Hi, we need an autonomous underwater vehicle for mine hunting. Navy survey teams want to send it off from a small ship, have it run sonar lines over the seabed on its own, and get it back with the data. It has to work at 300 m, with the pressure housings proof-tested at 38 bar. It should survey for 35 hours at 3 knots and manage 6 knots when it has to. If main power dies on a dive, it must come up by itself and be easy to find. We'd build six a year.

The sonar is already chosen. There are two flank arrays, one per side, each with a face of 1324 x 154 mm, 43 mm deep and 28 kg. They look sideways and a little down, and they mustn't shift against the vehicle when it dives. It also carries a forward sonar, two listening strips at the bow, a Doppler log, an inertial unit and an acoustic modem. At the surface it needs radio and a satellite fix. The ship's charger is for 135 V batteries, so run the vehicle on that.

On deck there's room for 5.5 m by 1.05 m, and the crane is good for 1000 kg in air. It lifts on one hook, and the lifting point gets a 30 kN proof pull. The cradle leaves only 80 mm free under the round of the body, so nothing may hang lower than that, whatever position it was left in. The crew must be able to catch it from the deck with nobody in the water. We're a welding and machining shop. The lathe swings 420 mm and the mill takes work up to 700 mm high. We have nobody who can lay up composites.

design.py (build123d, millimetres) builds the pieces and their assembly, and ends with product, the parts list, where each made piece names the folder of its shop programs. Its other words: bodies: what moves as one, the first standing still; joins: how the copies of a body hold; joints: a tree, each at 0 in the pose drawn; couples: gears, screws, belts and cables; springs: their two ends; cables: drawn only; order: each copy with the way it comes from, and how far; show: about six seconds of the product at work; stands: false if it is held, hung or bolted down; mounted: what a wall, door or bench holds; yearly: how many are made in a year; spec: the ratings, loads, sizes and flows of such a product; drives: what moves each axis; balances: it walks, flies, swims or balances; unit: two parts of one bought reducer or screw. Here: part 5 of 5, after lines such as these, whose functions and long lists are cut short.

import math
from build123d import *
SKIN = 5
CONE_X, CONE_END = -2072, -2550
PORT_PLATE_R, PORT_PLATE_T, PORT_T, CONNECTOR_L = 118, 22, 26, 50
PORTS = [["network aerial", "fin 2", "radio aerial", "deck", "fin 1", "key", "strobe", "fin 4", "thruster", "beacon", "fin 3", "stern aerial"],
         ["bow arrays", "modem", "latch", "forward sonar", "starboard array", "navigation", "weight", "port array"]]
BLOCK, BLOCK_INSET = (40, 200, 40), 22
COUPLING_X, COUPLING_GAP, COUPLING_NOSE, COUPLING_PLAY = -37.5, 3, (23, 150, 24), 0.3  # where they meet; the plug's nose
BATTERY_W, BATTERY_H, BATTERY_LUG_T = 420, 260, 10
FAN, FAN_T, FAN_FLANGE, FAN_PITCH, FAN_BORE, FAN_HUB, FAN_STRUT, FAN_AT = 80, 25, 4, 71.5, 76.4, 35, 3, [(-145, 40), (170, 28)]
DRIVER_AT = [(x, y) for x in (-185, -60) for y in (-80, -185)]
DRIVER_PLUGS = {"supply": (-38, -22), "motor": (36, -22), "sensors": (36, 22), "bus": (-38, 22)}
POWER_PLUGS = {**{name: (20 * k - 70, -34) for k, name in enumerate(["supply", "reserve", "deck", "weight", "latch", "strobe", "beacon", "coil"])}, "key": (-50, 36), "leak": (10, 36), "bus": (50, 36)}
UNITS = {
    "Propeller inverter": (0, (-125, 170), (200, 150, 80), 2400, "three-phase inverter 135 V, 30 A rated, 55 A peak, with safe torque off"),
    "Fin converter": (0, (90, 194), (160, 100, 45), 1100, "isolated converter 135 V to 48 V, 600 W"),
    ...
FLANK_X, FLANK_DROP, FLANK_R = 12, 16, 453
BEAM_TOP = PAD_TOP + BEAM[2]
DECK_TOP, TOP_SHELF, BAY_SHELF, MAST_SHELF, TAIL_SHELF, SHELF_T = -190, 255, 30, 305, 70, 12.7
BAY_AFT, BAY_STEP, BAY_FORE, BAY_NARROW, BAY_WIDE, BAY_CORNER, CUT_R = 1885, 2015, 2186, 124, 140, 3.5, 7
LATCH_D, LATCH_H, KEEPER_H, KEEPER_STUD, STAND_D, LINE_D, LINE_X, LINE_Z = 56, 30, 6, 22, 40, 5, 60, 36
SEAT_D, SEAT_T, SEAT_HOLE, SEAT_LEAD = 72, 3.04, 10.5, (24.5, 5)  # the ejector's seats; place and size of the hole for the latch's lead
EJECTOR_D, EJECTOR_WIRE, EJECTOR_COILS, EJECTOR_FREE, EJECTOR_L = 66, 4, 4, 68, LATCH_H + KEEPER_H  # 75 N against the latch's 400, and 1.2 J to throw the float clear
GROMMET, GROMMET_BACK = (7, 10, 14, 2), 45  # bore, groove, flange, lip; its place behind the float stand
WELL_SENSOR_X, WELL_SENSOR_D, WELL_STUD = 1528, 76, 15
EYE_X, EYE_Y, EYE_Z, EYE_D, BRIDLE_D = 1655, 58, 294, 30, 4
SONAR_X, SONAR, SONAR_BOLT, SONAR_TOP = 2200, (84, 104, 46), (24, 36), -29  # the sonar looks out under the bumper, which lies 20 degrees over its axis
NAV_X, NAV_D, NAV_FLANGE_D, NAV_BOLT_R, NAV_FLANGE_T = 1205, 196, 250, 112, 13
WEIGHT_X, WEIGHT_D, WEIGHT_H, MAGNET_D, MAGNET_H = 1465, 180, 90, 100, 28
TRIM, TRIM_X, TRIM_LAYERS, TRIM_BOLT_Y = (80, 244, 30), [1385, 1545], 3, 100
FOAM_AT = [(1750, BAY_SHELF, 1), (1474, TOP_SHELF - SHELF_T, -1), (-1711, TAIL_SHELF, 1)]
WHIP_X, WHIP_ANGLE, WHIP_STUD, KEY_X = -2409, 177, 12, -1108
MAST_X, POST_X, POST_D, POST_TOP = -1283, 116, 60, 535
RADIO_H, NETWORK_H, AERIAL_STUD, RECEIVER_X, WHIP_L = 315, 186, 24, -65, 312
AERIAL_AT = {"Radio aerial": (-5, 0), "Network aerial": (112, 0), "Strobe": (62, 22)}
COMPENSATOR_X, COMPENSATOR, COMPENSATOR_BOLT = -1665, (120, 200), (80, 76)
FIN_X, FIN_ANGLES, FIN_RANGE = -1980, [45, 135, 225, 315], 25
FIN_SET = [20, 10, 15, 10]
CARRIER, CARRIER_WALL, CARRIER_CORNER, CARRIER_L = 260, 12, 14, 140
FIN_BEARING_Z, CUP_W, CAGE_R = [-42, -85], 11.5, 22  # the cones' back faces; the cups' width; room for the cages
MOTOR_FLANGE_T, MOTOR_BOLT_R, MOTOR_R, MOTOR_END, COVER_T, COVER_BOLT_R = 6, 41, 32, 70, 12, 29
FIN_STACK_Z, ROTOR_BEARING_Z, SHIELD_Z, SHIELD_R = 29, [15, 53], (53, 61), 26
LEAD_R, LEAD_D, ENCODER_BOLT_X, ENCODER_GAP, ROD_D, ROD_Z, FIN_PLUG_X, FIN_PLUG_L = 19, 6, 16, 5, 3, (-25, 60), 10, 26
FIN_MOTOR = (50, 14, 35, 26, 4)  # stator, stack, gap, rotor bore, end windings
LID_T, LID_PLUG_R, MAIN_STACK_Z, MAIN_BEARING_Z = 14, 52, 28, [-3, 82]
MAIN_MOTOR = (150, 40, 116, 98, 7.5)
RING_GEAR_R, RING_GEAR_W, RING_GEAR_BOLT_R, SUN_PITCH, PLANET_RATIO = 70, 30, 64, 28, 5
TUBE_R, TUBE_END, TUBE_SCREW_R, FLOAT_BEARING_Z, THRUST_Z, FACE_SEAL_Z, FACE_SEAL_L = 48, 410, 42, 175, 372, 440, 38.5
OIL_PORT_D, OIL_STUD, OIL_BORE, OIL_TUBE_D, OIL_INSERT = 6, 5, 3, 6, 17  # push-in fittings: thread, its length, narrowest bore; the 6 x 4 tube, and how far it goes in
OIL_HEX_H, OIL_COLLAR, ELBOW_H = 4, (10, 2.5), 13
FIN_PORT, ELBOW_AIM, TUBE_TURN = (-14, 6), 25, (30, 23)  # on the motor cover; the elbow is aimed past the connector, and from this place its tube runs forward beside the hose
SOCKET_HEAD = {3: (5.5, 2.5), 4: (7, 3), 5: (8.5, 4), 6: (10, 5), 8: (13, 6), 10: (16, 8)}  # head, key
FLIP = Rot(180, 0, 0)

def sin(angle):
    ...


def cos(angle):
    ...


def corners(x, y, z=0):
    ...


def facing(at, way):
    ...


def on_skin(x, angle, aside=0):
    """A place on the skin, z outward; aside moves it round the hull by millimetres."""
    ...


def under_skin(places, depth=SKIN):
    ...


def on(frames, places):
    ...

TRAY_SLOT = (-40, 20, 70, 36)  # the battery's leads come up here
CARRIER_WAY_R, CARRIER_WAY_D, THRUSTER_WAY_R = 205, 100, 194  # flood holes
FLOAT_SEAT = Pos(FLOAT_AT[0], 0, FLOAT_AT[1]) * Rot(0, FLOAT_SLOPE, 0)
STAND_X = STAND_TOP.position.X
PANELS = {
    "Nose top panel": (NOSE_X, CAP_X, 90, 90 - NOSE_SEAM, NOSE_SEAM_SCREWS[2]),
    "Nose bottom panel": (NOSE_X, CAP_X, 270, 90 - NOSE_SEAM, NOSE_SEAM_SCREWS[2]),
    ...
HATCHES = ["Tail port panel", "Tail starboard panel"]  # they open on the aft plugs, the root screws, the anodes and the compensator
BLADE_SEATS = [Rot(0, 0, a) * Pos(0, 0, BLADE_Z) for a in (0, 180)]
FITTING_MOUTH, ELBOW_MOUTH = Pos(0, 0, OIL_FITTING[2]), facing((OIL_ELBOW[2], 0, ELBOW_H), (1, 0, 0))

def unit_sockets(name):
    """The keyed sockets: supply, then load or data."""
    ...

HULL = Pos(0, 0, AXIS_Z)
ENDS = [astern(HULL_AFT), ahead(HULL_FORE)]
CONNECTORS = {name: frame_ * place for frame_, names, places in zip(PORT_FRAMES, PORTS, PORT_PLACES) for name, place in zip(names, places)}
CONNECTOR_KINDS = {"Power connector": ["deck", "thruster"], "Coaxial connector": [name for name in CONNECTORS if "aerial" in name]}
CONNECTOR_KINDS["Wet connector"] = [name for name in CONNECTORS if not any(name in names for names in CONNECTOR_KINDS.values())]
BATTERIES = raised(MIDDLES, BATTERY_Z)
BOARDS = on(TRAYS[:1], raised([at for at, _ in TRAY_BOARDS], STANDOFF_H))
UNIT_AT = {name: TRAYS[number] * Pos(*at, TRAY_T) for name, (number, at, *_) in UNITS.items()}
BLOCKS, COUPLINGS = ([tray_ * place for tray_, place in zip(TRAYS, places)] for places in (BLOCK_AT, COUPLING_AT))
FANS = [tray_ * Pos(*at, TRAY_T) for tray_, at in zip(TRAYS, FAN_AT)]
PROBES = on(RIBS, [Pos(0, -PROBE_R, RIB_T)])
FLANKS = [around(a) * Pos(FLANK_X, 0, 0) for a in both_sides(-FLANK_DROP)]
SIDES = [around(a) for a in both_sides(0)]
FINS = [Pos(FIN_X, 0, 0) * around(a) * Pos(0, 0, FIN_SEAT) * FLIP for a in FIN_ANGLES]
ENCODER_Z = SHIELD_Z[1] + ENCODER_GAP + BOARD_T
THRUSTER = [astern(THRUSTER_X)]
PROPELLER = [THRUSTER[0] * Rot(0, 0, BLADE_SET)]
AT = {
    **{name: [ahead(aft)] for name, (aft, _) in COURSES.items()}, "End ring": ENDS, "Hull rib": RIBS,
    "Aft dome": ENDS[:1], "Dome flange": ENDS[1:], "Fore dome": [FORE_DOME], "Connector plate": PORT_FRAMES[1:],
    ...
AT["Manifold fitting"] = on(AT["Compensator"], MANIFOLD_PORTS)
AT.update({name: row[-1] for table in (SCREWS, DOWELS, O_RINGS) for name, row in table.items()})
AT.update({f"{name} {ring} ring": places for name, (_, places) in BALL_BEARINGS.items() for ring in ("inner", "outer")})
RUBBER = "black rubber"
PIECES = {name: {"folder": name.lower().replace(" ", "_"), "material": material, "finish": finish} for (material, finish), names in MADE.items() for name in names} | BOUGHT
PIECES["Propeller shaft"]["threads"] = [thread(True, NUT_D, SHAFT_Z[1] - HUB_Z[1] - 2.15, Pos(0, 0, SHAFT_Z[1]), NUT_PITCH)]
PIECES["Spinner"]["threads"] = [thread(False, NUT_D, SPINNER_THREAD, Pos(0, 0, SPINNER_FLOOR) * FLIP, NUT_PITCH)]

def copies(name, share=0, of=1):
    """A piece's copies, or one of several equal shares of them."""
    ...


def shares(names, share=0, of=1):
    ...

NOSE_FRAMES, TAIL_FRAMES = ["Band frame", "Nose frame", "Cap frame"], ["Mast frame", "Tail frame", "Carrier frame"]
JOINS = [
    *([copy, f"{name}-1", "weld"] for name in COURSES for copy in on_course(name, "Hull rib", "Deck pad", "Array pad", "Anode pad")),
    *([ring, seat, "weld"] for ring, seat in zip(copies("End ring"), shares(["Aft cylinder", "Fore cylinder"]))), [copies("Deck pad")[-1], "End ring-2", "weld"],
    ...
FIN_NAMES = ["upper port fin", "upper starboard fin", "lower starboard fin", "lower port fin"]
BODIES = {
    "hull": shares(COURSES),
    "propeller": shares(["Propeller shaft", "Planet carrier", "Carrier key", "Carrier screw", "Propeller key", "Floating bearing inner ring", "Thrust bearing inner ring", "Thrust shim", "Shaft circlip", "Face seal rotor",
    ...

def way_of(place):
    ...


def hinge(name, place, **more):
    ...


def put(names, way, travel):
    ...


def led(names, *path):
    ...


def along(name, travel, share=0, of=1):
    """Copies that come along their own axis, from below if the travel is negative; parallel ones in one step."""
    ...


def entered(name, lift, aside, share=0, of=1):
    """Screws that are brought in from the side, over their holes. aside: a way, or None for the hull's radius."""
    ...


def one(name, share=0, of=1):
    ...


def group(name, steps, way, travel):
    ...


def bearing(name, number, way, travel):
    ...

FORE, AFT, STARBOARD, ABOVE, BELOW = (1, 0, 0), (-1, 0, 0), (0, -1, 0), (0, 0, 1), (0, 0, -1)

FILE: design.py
def welded_hull():
    """Each short end course is welded to its ring and machined, standing on the mill, before it is butted to the middle one."""
    steps = one("Middle cylinder")
    for k, way in enumerate((AFT, FORE)):
        inner, outer = copies("Hull rib", k, 2)[::2 * k - 1]
        steps += put([inner], way, 400) + put([outer], way, 40)
    for name, way in (("Aft rail", AFT), ("Fore rail", FORE)):
        steps += led(copies(name), (0, 0, 2), Vector(way) * 600)
    for k, (name, way) in enumerate((("Aft cylinder", AFT), ("Fore cylinder", FORE))):
        steps += group(name.lower(), one(name) + along("End ring", 80, k, 2) + along("Vacuum boss", 30) * (k == 0), way, 400)
    return steps + along("Deck pad", 60) + along("Array pad", 60) + along("Anode pad", 60) + along("End dowel", 30) + along("Rack pin", -80)


def rack(k):
    """It is built, wired and tried on the bench, and pushed in off a trolley. The leak probes are then plugged into its harness block."""
    way, end = (AFT, FORE)[k], ("Aft", "Fore")[k]
    steps = [*one(end + " battery"), *along("Tray bearer", 40, k, 2), *along("Bearer screw", 50, k, 2), *along(("Power tray", "Computer tray")[k], 40), *along("Tray screw", 30, k, 2),
             *put(shares(["Fan frame", "Fan rotor"], k, 2), ABOVE, 40)]
    for screw, corner in zip(copies("Fan screw", k, 2), corners(1, 1)):  # each goes in between the fan's flanges
        steps += led([screw], (0, 0, 11), corner.position * 12, (0, 0, 40))
    for n, (name, unit) in enumerate(UNITS.items()):
        steps += (along(name, 120) + along("Unit screw", 120, n, len(UNITS))) * (unit[0] == k)
    steps += along("Harness block", 120, k, 2) + along(("Rack plug", "Rack socket")[k], 120) + along("Block screw", 120, k, 2)
    if k == 0:
        steps += along("Standoff", 120) + along("Fin driver board", 120) + along("Power board", 120) + along("Board screw", 120)
    mouth = Vector(way) * 900
    return [*led(copies("Leak probe", k, 2), mouth / 45, (0, 0, 200), mouth), *led(copies("Probe screw", k, 2), mouth / 30, (0, 0, 200), mouth),
            *group(end.lower() + " rack", steps, way, 1000), *along("Battery screw", 400, k, 2)]


def closed_end(k):
    """The dome hangs 300 mm off its seat while its pigtails are plugged into the harness block."""
    outward, travel = way_of(ENDS[k]), (220, 80)[k]
    plugs = [copy for kind, names in CONNECTOR_KINDS.items() for copy, name in zip(copies(kind), names) if name in PORTS[k]] + copies(("Relief valve", "Depth sensor")[k])
    dome = [*one("Dome flange"), *put(copies("Fore dome"), outward, travel), *along("Connector plate", travel)] if k else one("Aft dome")
    steps = [*dome, *put(plugs, outward, travel), *along("Hull anode", travel, k, 2), *along("Hull O-ring", -travel, k, 2)]
    return group(("aft end", "fore end")[k], steps, outward, travel) + along("Dome bolt", 230, k, 2)


def welded_frame(bars, root, rings, *shelves, last=[]):
    away = way_of(AT[bars][0] * FLIP)
    steps = one(bars, 0, 4) + put([root], away, 40) + [step for ring in rings for step in put(copies(ring), away, 60)] + last
    return steps + [step for name, way in shelves for step in put(copies(name), way, 500)] + [step for k in (1, 2, 3) for step in along(bars, 60, k, 4)]


def actuator(k):
    fit = lambda name, travel: along(name, travel, k, 4)
    inward, outward, aside = way_of(FINS[k]), way_of(FINS[k] * FLIP), list(Plane(FINS[k]).y_dir)
    motor = [*one("Fin motor housing", k, 4), *bearing("Rotor bearing", 2 * k + 1, inward, 70), *fit("Fin stator", 60),
             *group(f"fin rotor {k + 1}", one("Fin rotor shaft", k, 4) + fit("Fin rotor", 50), inward, 80), *bearing("Rotor bearing", 2 * k + 2, inward, 30), *fit("End shield", 30), *fit("Lead bush", 30),
             *put(copies("Wave key", k, 4), aside, 60), *fit("Wave generator", -30), *fit("Wave set screw", 50), *fit("Motor O-ring", -30)]
    steps = [*one("Gear housing", k, 4), *group(f"fin shaft {k + 1}", one("Fin shaft", k, 4) + fit("Stop pin", 20) + fit("Encoder rod", 20), inward, 250),
             *bearing("Fin bearing", 2 * k + 1, outward, 190), *fit("Bearing spacer", -190), *bearing("Fin bearing", 2 * k + 2, outward, 160), *fit("Fin shim", -150), *fit("Fin circlip", -150),
             *group(f"seal cap {k + 1}", one("Seal cap", k, 4) + fit("Fin seal", -20) + fit("Cap O-ring", 20), outward, 150), *fit("Seal cap screw", 40),
             *fit("Flexspline", 100), *fit("Clamp ring", 100), *fit("Cup screw", 100), *fit("Circular spline", 80), *fit("Spline screw", 80),
             *group(f"fin motor {k + 1}", motor, inward, 80), *fit("Motor screw", 70), *fit("Encoder magnet", 20), *fit("Encoder spacer", 20), *fit("Encoder board", -20), *fit("Encoder screw", 30),
             *group(f"motor cover {k + 1}", one("Fin motor cover", k, 4) + fit("Cover O-ring", -20) + fit("Actuator connector", 20), inward, 30), *fit("Cover screw", 40), *fit("Oil elbow", 20),
             *along("Bleed plug", 30, k, len(AT["Bleed plug"]))]
    return group(f"actuator {k + 1}", steps, outward, 320) + fit("Actuator screw", 250)


def thruster():
    line = [*one("Shaft tube"), *along("Propeller shaft", 300), *bearing("Floating bearing", 1, FORE, 70), *bearing("Thrust bearing", 1, AFT, 200), *along("Thrust shim", 160),
            *along("Shaft circlip", 160), *along("Face seal rotor", 150), *group("seal retainer", one("Seal retainer") + along("Face seal seat", -70) + along("Retainer O-ring", -20), AFT, 160),
            *along("Retainer screw", 150), *led(copies("Carrier key"), Vector(way_of(AT["Carrier key"][0])) * 8, (60, 0, 0)), *along("Planet carrier", -60), *along("Carrier screw", 60), *along("Tube O-ring", -20)]
    steps = [*one("Thruster case"), *bearing("Motor bearing", 2, FORE, 110), *along("Thruster stator", -90), *group("thruster rotor", one("Thruster rotor shaft") + along("Thruster rotor", 120), FORE, 150),
             *bearing("Motor bearing", 1, FORE, 30), *group("thruster lid", one("Thruster lid") + along("Lid O-ring", 20) + along("Oil fitting", 20) + along("Thruster connector", 40) + along("Oil plug", 20), FORE, 30), *along("Lid screw", 70),
             *led(copies("Sun key"), (0, 0, 8), (-60, 0, 0)), *along("Sun gear", 60), *along("Ring gear", 60), *along("Ring gear screw", 70),
             *group("shaft line", line, AFT, 50), *along("Tube screw", 400), *along("Bleed plug", 30, 2, 3)]
    return group("thruster", steps, AFT, 90) + along("Thruster screw", 600)


def foam_stack(k, way):
    layers = [step for copy in shares(["Foam block", "Tail foam"])[2 * k:2 * k + 2] for step in put([copy], way, 500)]
    return layers + along("Foam washer", 30, k, len(FOAM_AT)) + along("Foam bolt", 170, k, len(FOAM_AT))


def tail():
    """The carrier is welded between its two frames first, and this short weldment goes on the mill for its five seats."""
    seats = one("Fin carrier") + put(copies("Carrier frame"), FORE, 60) + put(copies("Thruster frame"), AFT, 60)
    frame_steps = welded_frame("Tail stringer", "Root frame-1", TAIL_FRAMES[:2], ("Mast shelf", ABOVE), ("Tail shelf", STARBOARD), last=group("drive seats", seats, way_of(AT["Tail stringer"][0] * FLIP), 60))
    steps = [*frame_steps, *(step for k in range(4) for step in actuator(k)), *thruster(), *group("compensator", one("Compensator") + along("Manifold fitting", 20), BELOW, 400), *along("Compensator screw", 400), *foam_stack(2, ABOVE),
             *along("Anode", 30, 1, 2), *along("Key switch", 80), *along("Charge socket", 80), *along("Mast post", 80), *along("Post screw", 400, 0, 2)]
    return group("tail", steps, AFT, 300) + entered("Root screw", 35, None, 0, 2)


def nose():
    frame_steps = welded_frame("Nose stringer", "Root frame-2", NOSE_FRAMES, ("Nose deck", BELOW), ("Top shelf", ABOVE), ("Bay shelf", STARBOARD), ("Eye block", ABOVE), ("Bow plate", FORE), ("Sonar plate", FORE))
    steps = [*frame_steps, *along("Bay tab", 40), *along("Navigation dowel", 40), *led(copies("Inertial unit"), (0, 0, 50), (0, -500, 0)), *along("Velocity log", 200), *along("Navigation screw", 300),
             *along("Weight magnet", -150), *along("Magnet screw", 40),
             *foam_stack(1, STARBOARD), *foam_stack(0, STARBOARD), *(step for k in range(TRIM_LAYERS) for step in led(copies("Trim weight", k, TRIM_LAYERS), (0, 0, 20), (0, -500, 0))),
             *along("Trim screw", 135), *along("Anode", 30, 0, 2),
             *along("Forward sonar", -100), *along("Sonar screw", 80), *along("Bay liner", 250), *along("Liner screw", 250), *along("Grommet", 200), *along("Float stand", 200), *along("Stand screw", 250),
             *along("Spring seat", 200, 0, 2), *along("Float latch", 200), *along("Ejector spring", 200)]
    return group("nose", steps, FORE, 350) + entered("Root screw", 35, None, 1, 2)


def shells():
    bow = lambda k: [*one("Bow side panel", k, 2), *along("Bow array", -40, k, 2), *along("Strip screw", 30, k, 2), *along("Side plate", 30, k, 2), *along("Side plate screw", 30, k, 2)]
    top = [*one("Nose top panel"), *along("Sensor well", -100), *along("Emergency pinger", 80), *along("Sound speed probe", 80), *along("Well nut", 40)]
    bumper = [*one("Bumper"), *along("Bumper plug", 15), *along("Bumper stub", -30)]
    return [*along("Joint band", 1700), *along("Band screw", 30), *along("Modem body", 120), *along("Modem head", 60), *along("Modem screw", 200), *put(copies("Head guard"), ABOVE, 200), *entered("Guard screw", 35, (0, -500, -150)),
            *put(copies("Nose cap"), FORE, 220), *along("Cap screw", 30), *group("bumper", bumper, FORE, 220), *along("Bumper screw", 70),
            *group("nose top", top, ABOVE, 300), *along("Nose bottom panel", 200), *along("Nose side panel", 200), *(step for k in range(2) for step in group(f"bow side {k + 1}", bow(k), way_of(SIDES[k]), 200)),
            *along("Nose screw", 30), *along("Nose eye", 40), *group("float", one("Recovery float") + along("Spring seat", -30, 1, 2) + along("Float keeper", 30), way_of(FLOAT_SEAT), 150),
            *(step for name in PANELS if PANELS[name][0] == CONE_X for step in along(name, 320)), *along("Tail screw", 30), *along("Drop weight", -150),
            *group("cone", one("Tail cone") + along("Stern aerial", 30) + along("Aerial nut", 30), AFT, 620), *along("Cone screw", 30)]


def fittings():
    propeller = [*one("Propeller hub"), *(step for k, seat in enumerate(on(PROPELLER, BLADE_SEATS)) for step in put(copies("Propeller blade", k, 2), Plane(seat).x_dir, 60)), *along("Blade pin", 60)]
    return [*along("Flank anode", 30), *along("Beam dowel", 40), *along("Array beam", 60), *along("Beam screw", 50), *along("Sonar array", 60), *along("Array screw", 70), *along("Fairing stay", 60), *along("Stay bush", 30), *along("Stay washer", 30), *along("Stay screw", 60),
            *along("Flank fairing", 150), *along("Fairing screw", 30), *group("hoop", one("Hoop foot") + along("Lifting hoop", 30), ABOVE, 40),
            *(step for k in range(2) for step in group(f"cleat {k + 1}", one("Cleat foot", k, 2) + put(copies("Deck cleat", k, 2), ABOVE, 30), ABOVE, 40)), *along("Foot bolt", 40),
            *along("Mast skin", 250), *along("Mast skin screw", 30), *along("Mast plate", 30), *along("Post screw", 50, 1, 2), *along("Satellite receiver", 30), *along("Mast cap", 50), *along("Mast cap screw", 70),
            *(step for name in AERIAL_AT for step in along(name, 40)), *(step for k, fin in enumerate(FINS) for step in put(copies("Fin blade", k, 4), way_of(fin * FLIP), 130)), *along("Fin screw", 30),
            *along("Propeller key", 60), *group("propeller", propeller, AFT, 100), *along("Propeller washer", 40), *along("Propeller nut", 40), *along("Spinner", 40),
            *(step for name in HATCHES for step in along(name, 320)), *along("Hatch screw", 30)]


ORDER = [*welded_hull(), *rack(0), *rack(1), *closed_end(0), *closed_end(1), *along("Vacuum plug", 30), *tail(), *nose(), *shells(), *fittings()]


def cable(d, finish, first, *between):
    stops = [first, *between[:-1], between[-1] * FLIP]
    return {"d": d, "finish": finish, "through": [["hull", [round(v, 2) for v in (HULL * place).position], way_of(place)] for place in stops]}


def hop(d, finish, first, last, rise=60):
    """An arch from one upright socket to another."""
    middle = (first.position + last.position) / 2
    return cable(d, finish, first, facing((middle.X, middle.Y, max(first.position.Z, last.position.Z) + rise), last.position - first.position), last)


def hose(d, finish, *stops):
    """An oil-filled hose from the compensator, and the drive's cable that runs in it."""
    return cable(d, "clear", *stops), cable(d - 5, finish, *stops)


def oil_tube(number, mouth, *between):
    """Clear polyether polyurethane tube from a port of the compensator to a drive. It is pushed into the drive on the bench, and its free end stays plugged until the drive is mounted."""
    start = AT["Manifold fitting"][number] * FITTING_MOUTH
    seated, straight = Pos(0, 0, -OIL_INSERT), Pos(0, 0, 2 * OIL_TUBE_D)
    return cable(OIL_TUBE_D, "clear", start * seated, start * straight, *between, mouth * straight * FLIP, mouth * seated)


def socket(name, number):
    return UNIT_AT[name] * unit_sockets(name)[number]

def pad(board, name):
    """The mouth of a board's socket or terminal block."""
    return BOARDS[board] * Pos(*(POWER_PLUGS if board == len(DRIVER_AT) else DRIVER_PLUGS)[name], 8.7 if name in ("sensors", "bus", "leak") else 11.8)


def port(name, wet=True):
    return CONNECTORS[name] * (Pos(0, 0, CONNECTOR_L) if wet else Pos(0, 0, -PORT_T) * FLIP)


def forward(x, y, z):
    return facing((x, y, z), FORE)


def aftward(x, y, z):
    return facing((x, y, z), AFT)


def rack_of(place):
    return int(place.position.X > COUPLING_X)


def terminal(block, lane):
    """Where a lead enters a harness block or a half of the rack connector, from above."""
    return block.position.X, 0.65 * lane, block.position.Z + BLOCK[2]


def on_tray(d, finish, first, last, lane):
    """Over the units of one tray, in a lane to one side of the middle."""
    way = math.copysign(1, last.position.X - first.position.X)
    if abs(last.position.X - first.position.X) < 200:
        return hop(d, finish, first, last, min(45, abs(last.position.X - first.position.X) / 4))
    return cable(d, finish, first, *(facing((x, lane, HARNESS_Z), (way, 0, 0)) for x in (first.position.X + way * 70, last.position.X - way * 70)), last)


def lead(d, finish, first, last, lane):
    """One cable, or two that meet in the rack connector."""
    if rack_of(first) == rack_of(last):
        return [on_tray(d, finish, first, last, lane)]
    near, far = (Pos(*terminal(COUPLINGS[rack_of(place)], lane)) for place in (first, last))
    return [on_tray(d, finish, first, near, lane), on_tray(d, finish, far, last, lane)]


def to_port(d, finish, first, name, lane):
    """As far as the harness block; the port's pigtail carries on."""
    return lead(d, finish, first, Pos(*terminal(BLOCKS[name in PORTS[1]], lane)), lane)


def mouth_plug(end, y):
    return Pos(0, y, BLOCK[2] / 2) * BLOCKS[end] * facing((BLOCK[0] / 2, 0, 0), FORE)


def pigtail(end, d, finish, last):
    """From a harness block to a dome, in a loop that is 350 mm longer than the straight way."""
    x, y, z = last.position
    start = mouth_plug(end, y)
    loop = [[(-782, 55, BELOW), (-705, -15, (1, 0, -0.6)), (-625, -110, BELOW), (-695, -195, AFT), (-765, z - 55, (-1, 0, 3))], [(725, 55, BELOW), (725, -140, BELOW), (790, -205, FORE), (870, z - 60, (1, 0, 3))]][end]
    straight = [facing((x + 20, y, z), AFT)] * (end == 0)
    return cable(d, finish, start, *(facing((at, y, high), way) for at, high, way in loop), *straight, last)


def side_of(name, at, way, number=0):
    """Where a lead leaves a bought unit, in the unit's own coordinates."""
    return AT[name][number] * facing(at, way)


ORANGE, RED, GREEN, WIRE_GREY = "orange plastic", "red plastic", "green plastic", "grey plastic"
SAFETY, HARNESS_Z, FUSED = len(DRIVER_AT), 235, socket("Fuse block", 0)
PIGTAILS = {"Power connector": (12, ORANGE), "Coaxial connector": (5, "black plastic"), "Wet connector": (8, WIRE_GREY)}
BATTERY_SOCKETS = on(BATTERIES, [Pos(*TRAY_SLOT[:2], BATTERY_H + 18)])
JUNCTION = [[Pos(COMPENSATOR_X + way * COMPENSATOR[1] / 2, 0, TAIL_SHELF - SHELF_T - COMPENSATOR[0] / 2 - 4) * facing((0, 36 * cos(a), 36 * sin(a)), (way, 0, 0)) for a in (*FIN_ANGLES, 270)] for way in (1, -1)]


def array_cable(k):
    flank = lambda x, z, way: FLANKS[k] * facing((x - FLANK_X, 0, z), way)
    return cable(10, RUBBER, port(("port array", "starboard array")[k]), flank(1085, 160, ABOVE), flank(985, 275, AFT), flank(893, 309, (-1, 0, 1)), flank(850, 352, (-1, 0, 1)), flank(795, 372, AFT), flank(650, 371, AFT), flank(610, BEAM_TOP, BELOW))


def probe_cable(probe):
    """It lies in the bilge, and comes up at the mouth."""
    end, x = rack_of(probe), probe.position.X
    way, rise = ((-1, -795), (1, 715))[end]
    y = 95 if abs(x - rise) > 400 else -95
    bilge = [facing((at, y / 4, -282), (way, 0, 0)) for at in (x + way * 35, rise - way * 60)]
    return cable(3, WIRE_GREY, probe * facing((0, 13, 4), (0, 1, 0)), *bilge, facing((rise, y, -190), ABOVE), facing((rise, y, 70), ABOVE), mouth_plug(end, y))


def hull_bond():
    """From the aft harness block to a ring terminal on a battery screw, whose thread in the rail is bare."""
    x, y, z = AT["Battery screw"][2].position
    return cable(3, GREEN, mouth_plug(0, 85), facing((x + 90, y, 55), BELOW), facing((x + 90, y, z + 130), BELOW), aftward(x + 25, y, z + 65), facing((x - 4, y, z + SOCKET_HEAD[8][0] / 2), ABOVE))


def mast_cable(name, y):
    end = AT[name][0] * Pos(0, 0, -AERIAL_STUD) * FLIP
    x = min(end.position.X, MAST_X + 45)
    top = [facing(((x + end.position.X) / 2, end.position.Y, POST_TOP + 28), FORE)] * (x != end.position.X)
    return cable(4, RUBBER, port(name.lower()), facing((MAST_X - 25, y, 200), ABOVE), facing((MAST_X, y, 330), ABOVE), facing((x, end.position.Y / 2, POST_TOP - 5), ABOVE), *top, end)


def float_line():
    tie = AT["Float stand"][0] * facing((0, -STAND_D / 2, LINE_Z), STARBOARD)
    coil = [facing((STAND_X + 68 + 34 * cos(a), 34 * sin(a), BAY_SHELF + 12 + a / 60), (-sin(a), cos(a), 0.03)) for a in range(270, 2340, 90)]
    return cable(LINE_D, "orange plastic", tie, facing((STAND_X + 25, -48, BAY_SHELF + 27), (2, 0, -1)), *coil, FLOAT_SEAT * Pos(LINE_X, 0, 0) * FLIP)


def bridle(side):
    """A leg of the hauling bridle: it lies on the nose from its eye to the bay, and is made fast round the float's stand."""
    lying = [on_skin(x, 90, -side * y) * facing((0, 0, BRIDLE_D / 2 + 0.5), (1, -side * lean, 0)) for x, y, lean in ((EYE_X + 70, 42, 0.27), (EYE_X + 150, 20, 0.27), (BAY_AFT - 3, 3, 0))]
    inside = [facing((BAY_AFT + x, side * y, z), way) for x, y, z, way in ((6, 3, 228, (-0.4, 0, -1)), (-12, 10, 195, BELOW), (15, 36, BAY_SHELF + 40, (2, 0, -1)))]
    return cable(BRIDLE_D, "#55524c plastic", forward(EYE_X, side * EYE_Y, EYE_Z + 13), *lying, *inside, AT["Float stand"][0] * facing((0, side * (STAND_D + BRIDLE_D) / 2, LINE_Z / 2), AFT))


# Rails
#   135 V, 50 A: both batteries > main fuse > main contactor > propeller inverter (28 A rated, 52 A peak in the motor), and through the converter fuses (10 A each) fin converter and hotel converter
#   135 V, charging: deck socket > charge contactor > main fuse > both batteries. Only the 24 V from the deck lead's own supply closes this contactor, so the socket and its wet lead are dead without it
#   48 V, 12 A: fin converter > four fin driver boards, each fused (4.4 A rated, 9 A peak in the motor)
#   24 V, 25 A: hotel converter > fuse block, with a way for each lead: power board, sonar computer and sonar amplifier 7.5 A; vehicle computer, emergency pack's charger, modem and navigation 3 A;
#     forward sonar 2 A; network switch, insulation monitor and each fan 1 A
#   24 V reserve: emergency pack, fuse block or deck socket, each through a fuse and a diode > power board > contactor coil, weight release, float latch, strobe and beacon, each on a fuse of its own.
#     The beacon is switched in its plus lead, for it shares its ground with its data line.
#     So the deck's 24 V starts a vehicle whose emergency pack is flat, and a flooded lead takes no other load with it
# Drives and sensors
#   propeller motor, Hall sensors and thermistor: propeller inverter, by the thruster port and the compensator's oil-filled hose
#   each fin motor, its Hall sensors and its encoder board: a fin driver board, by its fin port and an oil-filled hose; CAN from the vehicle computer
#   three aerials: the vehicle computer's radios, each by its own coaxial lead and port; the helix in the radio aerial's tip: satellite receiver, by a coaxial lead in the mast's cap
#   satellite receiver and batteries' monitoring: vehicle computer; deck socket's Ethernet: network switch
#   sonar arrays and bow arrays: sonar amplifier and computer; forward sonar, inertial unit, velocity log, modem and sound speed probe: network switch; depth sensor: vehicle computer
#   insulation monitor: it measures from both poles of the floating 135 V, behind the converter fuses, to the hull at a battery screw; CAN to the vehicle computer
#   leak probes and key switch: power board; the pinger has its own cell and water switch, and no lead
# Stop: the key's first contact lies in series with the contactor's coil, and cuts all drives; its second switches the emergency pack off, and then nothing draws current. No drive has a brake.
# A leak, an insulation fault or a silent computer opens the contactor too and starts strobe and beacon. It fires the weight's release only with the key on, between diving and surfacing.
# No lead crosses from rack to rack or from rack to hull but through the rack connector or a harness block. The fore battery stays switched off until the connector's interlock contact makes.
CABLES = [
    hop(10, ORANGE, BATTERY_SOCKETS[0], socket("Main fuse", 1)),
    *lead(10, ORANGE, BATTERY_SOCKETS[1], socket("Main fuse", 1), -20),
    hop(10, ORANGE, socket("Main fuse", 0), socket("Main contactor", 1), 45),
    hop(10, ORANGE, socket("Main fuse", 0), socket("Charge contactor", 0)),
    hop(10, ORANGE, socket("Main contactor", 0), socket("Propeller inverter", 0), 75),
    hop(10, ORANGE, socket("Main contactor", 0), socket("Converter fuses", 1)),
    *(hop(6, ORANGE, socket("Converter fuses", 0), socket(name, 0)) for name in ("Fin converter", "Hotel converter")),
    *(hop(5, RED, socket("Fin converter", 1), pad(k, "supply"), 45) for k in range(4)),
    hop(8, RED, socket("Hotel converter", 1), socket("Fuse block", 1)),
    hop(4, RED, FUSED, pad(SAFETY, "supply"), 35),
    hop(4, ORANGE, socket("Converter fuses", 0), socket("Insulation monitor", 0), 35),
    hop(3, RED, FUSED, socket("Insulation monitor", 1), 90),
    *lead(4, WIRE_GREY, socket("Vehicle computer", 1), socket("Insulation monitor", 1), 100),
    *lead(3, GREEN, socket("Insulation monitor", 0), Pos(*terminal(BLOCKS[0], 130)), 130), hull_bond(),
    hop(3, RED, pad(SAFETY, "coil"), socket("Main contactor", 1), 40),
    *(part for name, number, d, lane in (("Vehicle computer", 1, 5, 30), ("Sonar computer", 1, 6, -130), ("Sonar amplifier", 1, 6, -110), ("Network switch", 0, 4, 50), ("Emergency pack", 0, 4, 70))
      for part in lead(d, RED, FUSED, socket(name, number), lane)),
    hop(3, RED, FUSED, Pos(*terminal(COUPLINGS[0], -90))),
    *(cable(2, finish, first, facing((first.position.X + 70 * way, aside - 90, HARNESS_Z), (way, 0, 0)), facing((fan.position.X - 60 * way, aside - 15, HARNESS_Z - 20), (way, 0, -1)), fan * facing((aside, -FAN / 2, 2), (0, -1, 2)))
      for first, way, fan in zip((FUSED, Pos(*terminal(COUPLINGS[1], -90))), (-1, 1), FANS) for aside, finish in ((-1.5, RED), (1.5, "black plastic"))),
    hop(5, WIRE_GREY, socket("Sonar computer", 0), socket("Sonar amplifier", 1), 40),
    hop(5, WIRE_GREY, socket("Vehicle computer", 0), socket("Network switch", 1), 40),
    hop(5, WIRE_GREY, socket("Sonar computer", 0), socket("Network switch", 1), 45),
    *lead(4, RED, socket("Emergency pack", 1), pad(SAFETY, "reserve"), -60),
    *lead(4, WIRE_GREY, socket("Vehicle computer", 1), pad(SAFETY, "bus"), 40),
    *lead(4, WIRE_GREY, socket("Vehicle computer", 1), BATTERY_SOCKETS[0], 20),
    hop(4, WIRE_GREY, socket("Vehicle computer", 0), BATTERY_SOCKETS[1], 40),
    *(hop(4, WIRE_GREY, a, b, 50) for a, b in zip([pad(k, "bus") for k in (SAFETY, 3, 1, 0, 2)], [pad(k, "bus") for k in (3, 1, 0, 2)] + [socket("Propeller inverter", 1)])),
    *(probe_cable(probe) for probe in PROBES), *(part for block in BLOCKS for part in lead(4, WIRE_GREY, pad(SAFETY, "leak"), Pos(*terminal(block, -90)), -90)),
    # to the aft dome
    *to_port(12, ORANGE, socket("Propeller inverter", 1), "thruster", 110),
    *(part for k in range(4) for plug in ("motor", "sensors") for part in to_port(6, WIRE_GREY, pad(k, plug), f"fin {k + 1}", DRIVER_AT[k][1] / 2)),
    *to_port(10, ORANGE, socket("Charge contactor", 1), "deck", 10), *to_port(3, RED, socket("Charge contactor", 1), "deck", 25),
    *to_port(5, WIRE_GREY, socket("Network switch", 1), "deck", 60), *to_port(3, WIRE_GREY, socket("Emergency pack", 1), "key", 80),
    *(part for name, lane in (("deck", -70), ("key", -50), ("strobe", -80), ("beacon", -100)) for part in to_port(4, RED, pad(SAFETY, name), name, lane)),
    *to_port(4, WIRE_GREY, socket("Vehicle computer", 1), "beacon", -10),
    *(part for name, lane in zip(CONNECTOR_KINDS["Coaxial connector"], (-30, 0, -40)) for part in to_port(5, "black plastic", socket("Vehicle computer", 1), name, lane)),
    # to the fore dome
    *(part for name, lane in (("bow arrays", -70), ("starboard array", -85), ("port array", -55)) for part in to_port(8, WIRE_GREY, socket("Sonar amplifier", 0), name, lane)),
    *(part for name in ("modem", "forward sonar", "navigation") for part in to_port(5, WIRE_GREY, socket("Network switch", 0), name, 50) + to_port(4, RED, FUSED, name, -30)),
    *(part for name in ("weight", "latch") for part in to_port(4, RED, pad(SAFETY, name), name, -45)),
    *lead(4, WIRE_GREY, socket("Vehicle computer", 0), Pos(*terminal(BLOCKS[1], 40)), 40),
    # the domes' pigtails
    *(pigtail(end, *PIGTAILS[kind], port(name, False)) for kind, names in CONNECTOR_KINDS.items() for name in names for end in [int(name in PORTS[1])]),
    pigtail(1, 4, WIRE_GREY, AT["Depth sensor"][0] * Pos(0, 0, -14) * FLIP),
    # in the tail
    *(cable(8, RUBBER, port(f"fin {k + 1}"), JUNCTION[0][k]) for k in range(4)),
    cable(14, RUBBER, port("thruster"), JUNCTION[0][4]),
    cable(12, RUBBER, port("deck"), aftward(-1330, 30, 110), AT["Charge socket"][0] * Pos(0, 0, -SHELF_T) * FLIP),
    *(part for k in range(4) for part in hose(10, WIRE_GREY, JUNCTION[1][k], side_of("Actuator connector", (7.5, 0, 13), FORE, k))),
    *hose(14, ORANGE, JUNCTION[1][4], aftward(-1900, 0, -LID_PLUG_R), AT["Thruster connector"][0] * Pos(0, 0, CONNECTOR_L)),
    *(oil_tube(k, AT["Oil elbow"][k] * ELBOW_MOUTH, *(fin * aftward(x, TUBE_TURN[1], MOTOR_END + COVER_T + ELBOW_H) for x in (CARRIER_L / 2, TUBE_TURN[0]))) for k, fin in enumerate(FINS)),
    oil_tube(len(FINS), AT["Oil fitting"][0] * FITTING_MOUTH, aftward(FIN_X + CARRIER_L / 2, -LID_PLUG_R, 0)),
    *(mast_cable(name, y) for name, y in zip(AERIAL_AT, (-10, 0, 10))),
    cable(4, RUBBER, port("beacon"), facing((MAST_X - 25, -20, 200), ABOVE), facing((MAST_X - 5, -12, POST_TOP - 20), ABOVE), facing((MAST_X - 12, -6, POST_TOP + 10), (-1, 0, 3)), side_of("Satellite receiver", (30, 0, 12), FORE)),
    cable(2.5, RUBBER, side_of("Satellite receiver", (30, 0, 7), FORE), facing((MAST_X - 24, 0, POST_TOP + 14), (1, 0, -1)), facing((MAST_X - 15, 0, POST_TOP + 11), FORE), side_of("Radio aerial", (-3.5, 0, -AERIAL_STUD), BELOW)),
    cable(4, RUBBER, port("key"), facing((KEY_X + 20, 40, 160), (-1, -1, 3)), AT["Key switch"][0] * Pos(0, 0, -SHELF_T) * FLIP),
    cable(4, RUBBER, port("stern aerial"), aftward(-1510, -170, 0), aftward(-1897, -CARRIER_WAY_R * cos(22.5), CARRIER_WAY_R * sin(22.5)), aftward(-2045, -THRUSTER_WAY_R, 0), aftward(-2090, -THRUSTER_WAY_R, 0), aftward(-2250, -112, 0),
          aftward(-2365, -66, 3), AT["Stern aerial"][0] * Pos(0, 0, -WHIP_STUD) * FLIP),
    # in the drives
    *(cable(2, RED, fin * Pos(0, side * LEAD_R, FIN_STACK_Z + FIN_MOTOR[1] + FIN_MOTOR[4]), fin * Pos(0, side * LEAD_R, SHIELD_Z[1]), fin * facing((FIN_PLUG_X - 2, side * 4, MOTOR_END + 3), (-2, side * 3, -2)))
      for fin in FINS for side in (-1, 1)),
    *(cable(2, WIRE_GREY, fin * Pos(FIN_PLUG_X, 0, ENCODER_Z), fin * Pos(FIN_PLUG_X, 0, MOTOR_END + 3) * FLIP) for fin in FINS),
    *(cable(3, finish, THRUSTER[0] * facing((x, -LID_PLUG_R - 3, PORT_T - LID_T), (0, -1, 1)), THRUSTER[0] * facing((x, -LID_PLUG_R - 11.5, MAIN_STACK_Z - MAIN_MOTOR[4]), (0, 1, -1)))
      for x, finish in ((-4.5, ORANGE), (-1.5, ORANGE), (1.5, ORANGE), (4.5, WIRE_GREY))),
    # in the nose
    array_cable(0), array_cable(1), float_line(), bridle(1), bridle(-1),
    cable(8, RUBBER, port("navigation"), side_of("Inertial unit", (-NAV_D / 2, 0, 130), AFT)),
    cable(6, RUBBER, port("navigation"), facing((1050, -10, -130), BELOW), facing((1035, 0, -205), BELOW), side_of("Velocity log", (-NAV_D / 2, 0, 60), AFT)),
    cable(8, RUBBER, port("modem"), forward(1130, 10, 130), AT["Modem body"][0] * FLIP),
    cable(4, RUBBER, port("modem"), forward(1200, -130, 120), forward(1440, -125, 150), AT["Sound speed probe"][0] * Pos(0, 0, -WELL_STUD) * FLIP),
    cable(4, RUBBER, port("weight"), forward(1200, 135, -30), forward(1410, 55, -20), facing((WEIGHT_X, 35, -110), BELOW), side_of("Weight magnet", (0, 35, 0), ABOVE)),
    cable(4, RUBBER, port("latch"), forward(1200, -20, 85), forward(1600, -10, -35), forward(STAND_X - 85, 0, -25), facing((STAND_X - GROMMET_BACK, 0, 12), ABOVE), facing((STAND_X - GROMMET_BACK, 0, 40), ABOVE), facing((STAND_X - 22, 28, 72), (1, 0, 2)), side_of("Float latch", (0, SEAT_LEAD[0], 0), BELOW)),
    cable(8, RUBBER, port("forward sonar"), forward(1200, -130, 10), forward(1600, -60, -40), forward(2080, -10, -52), side_of("Forward sonar", (-SONAR[0] / 2, 0, -SONAR[2] / 2), AFT)),
    *(cable(6, RUBBER, port("bow arrays"), forward(1075, 40 + 45 * side, 90), forward(1250, side * 150, 50), forward(1600, side * 190, -40), SIDES[k] * under_skin([on_skin(1720, 90)], SKIN + 16)[0] * FLIP) for k, side in enumerate((1, -1))),
]

product = {
    "name": "Mine countermeasure autonomous underwater vehicle",
    "yearly": 6,
    "pieces": PIECES,
    "bodies": BODIES,
    "joins": JOINS,
    "joints": [hinge("propeller", THRUSTER[0] * Pos(0, 0, THRUST_Z)), hinge("propeller motor", THRUSTER[0] * Pos(0, 0, MAIN_STACK_Z)),
               *(hinge(name, fin * Pos(0, 0, FIN_BEARING_Z[0]), range=[-FIN_RANGE - angle, FIN_RANGE - angle]) for name, fin, angle in zip(FIN_NAMES, FINS, FIN_SET)),
               *(hinge(name + " motor", fin * Pos(0, 0, FIN_STACK_Z)) for name, fin in zip(FIN_NAMES, FINS))],
    "couples": [{"follows": "propeller motor", "drive": "propeller", "ratio": PLANET_RATIO, "between": ["Sun gear-1", "Planet carrier-1"], "unit": True},
                *({"follows": name + " motor", "drive": name, "ratio": -100, "between": shares(["Wave generator", "Flexspline"], k, 4), "unit": True} for k, name in enumerate(FIN_NAMES))],
    "drives": [{"joint": "propeller", "by": ["Thruster stator-1", "Thruster rotor-1"], "rated": 60, "peak": 120, "speed": 2400, "brake": False},
               *({"joint": name, "by": shares(["Fin stator", "Fin rotor"], k, 4), "rated": 30, "peak": 60, "speed": 30, "brake": False} for k, name in enumerate(FIN_NAMES))],
    "balances": True,  # with its harness it weighs 902 kg and displaces 907 kg; its centre of gravity lies 25 mm under its centre of buoyancy
    "stands": False,  # it swims, lies in a cradle, or hangs from its hoop
    "mounted": ["Lifting hoop-1"],
    "springs": [{"copy": "Ejector spring-1", **{end: ["hull", list((HULL * AT["Ejector spring"][0] * Pos(0, 0, z)).position)] for end, z in (("from", 0), ("to", EJECTOR_L))}}],
    "cables": CABLES,
    "order": ORDER,
    "show": [{"move": {"propeller": -720 * (k + 1), **{name: way * 20 - angle for name, way, angle in zip(FIN_NAMES, ways, FIN_SET)}}, "seconds": 1.5, "steady": True}
             for k, ways in enumerate([(1, -1, -1, 1), (-1, 1, 1, -1), (1, 1, -1, -1), (0, 0, 0, 0)])],
    "spec": {"size": [5000, None, None], "grams": 870000, "volts": 135, "run_hours": 35, "ip": 68,
             "loads": [{"on": "Lifting hoop-1", "newtons": 30000, "way": [0, 0, 1]}, *({"joint": name, "newton_metres": 30} for name in FIN_NAMES), {"joint": "propeller", "newton_metres": 60},
                       {"in": "Middle cylinder-1", "bar": 38}]},  # the proof pressure acts from outside
}
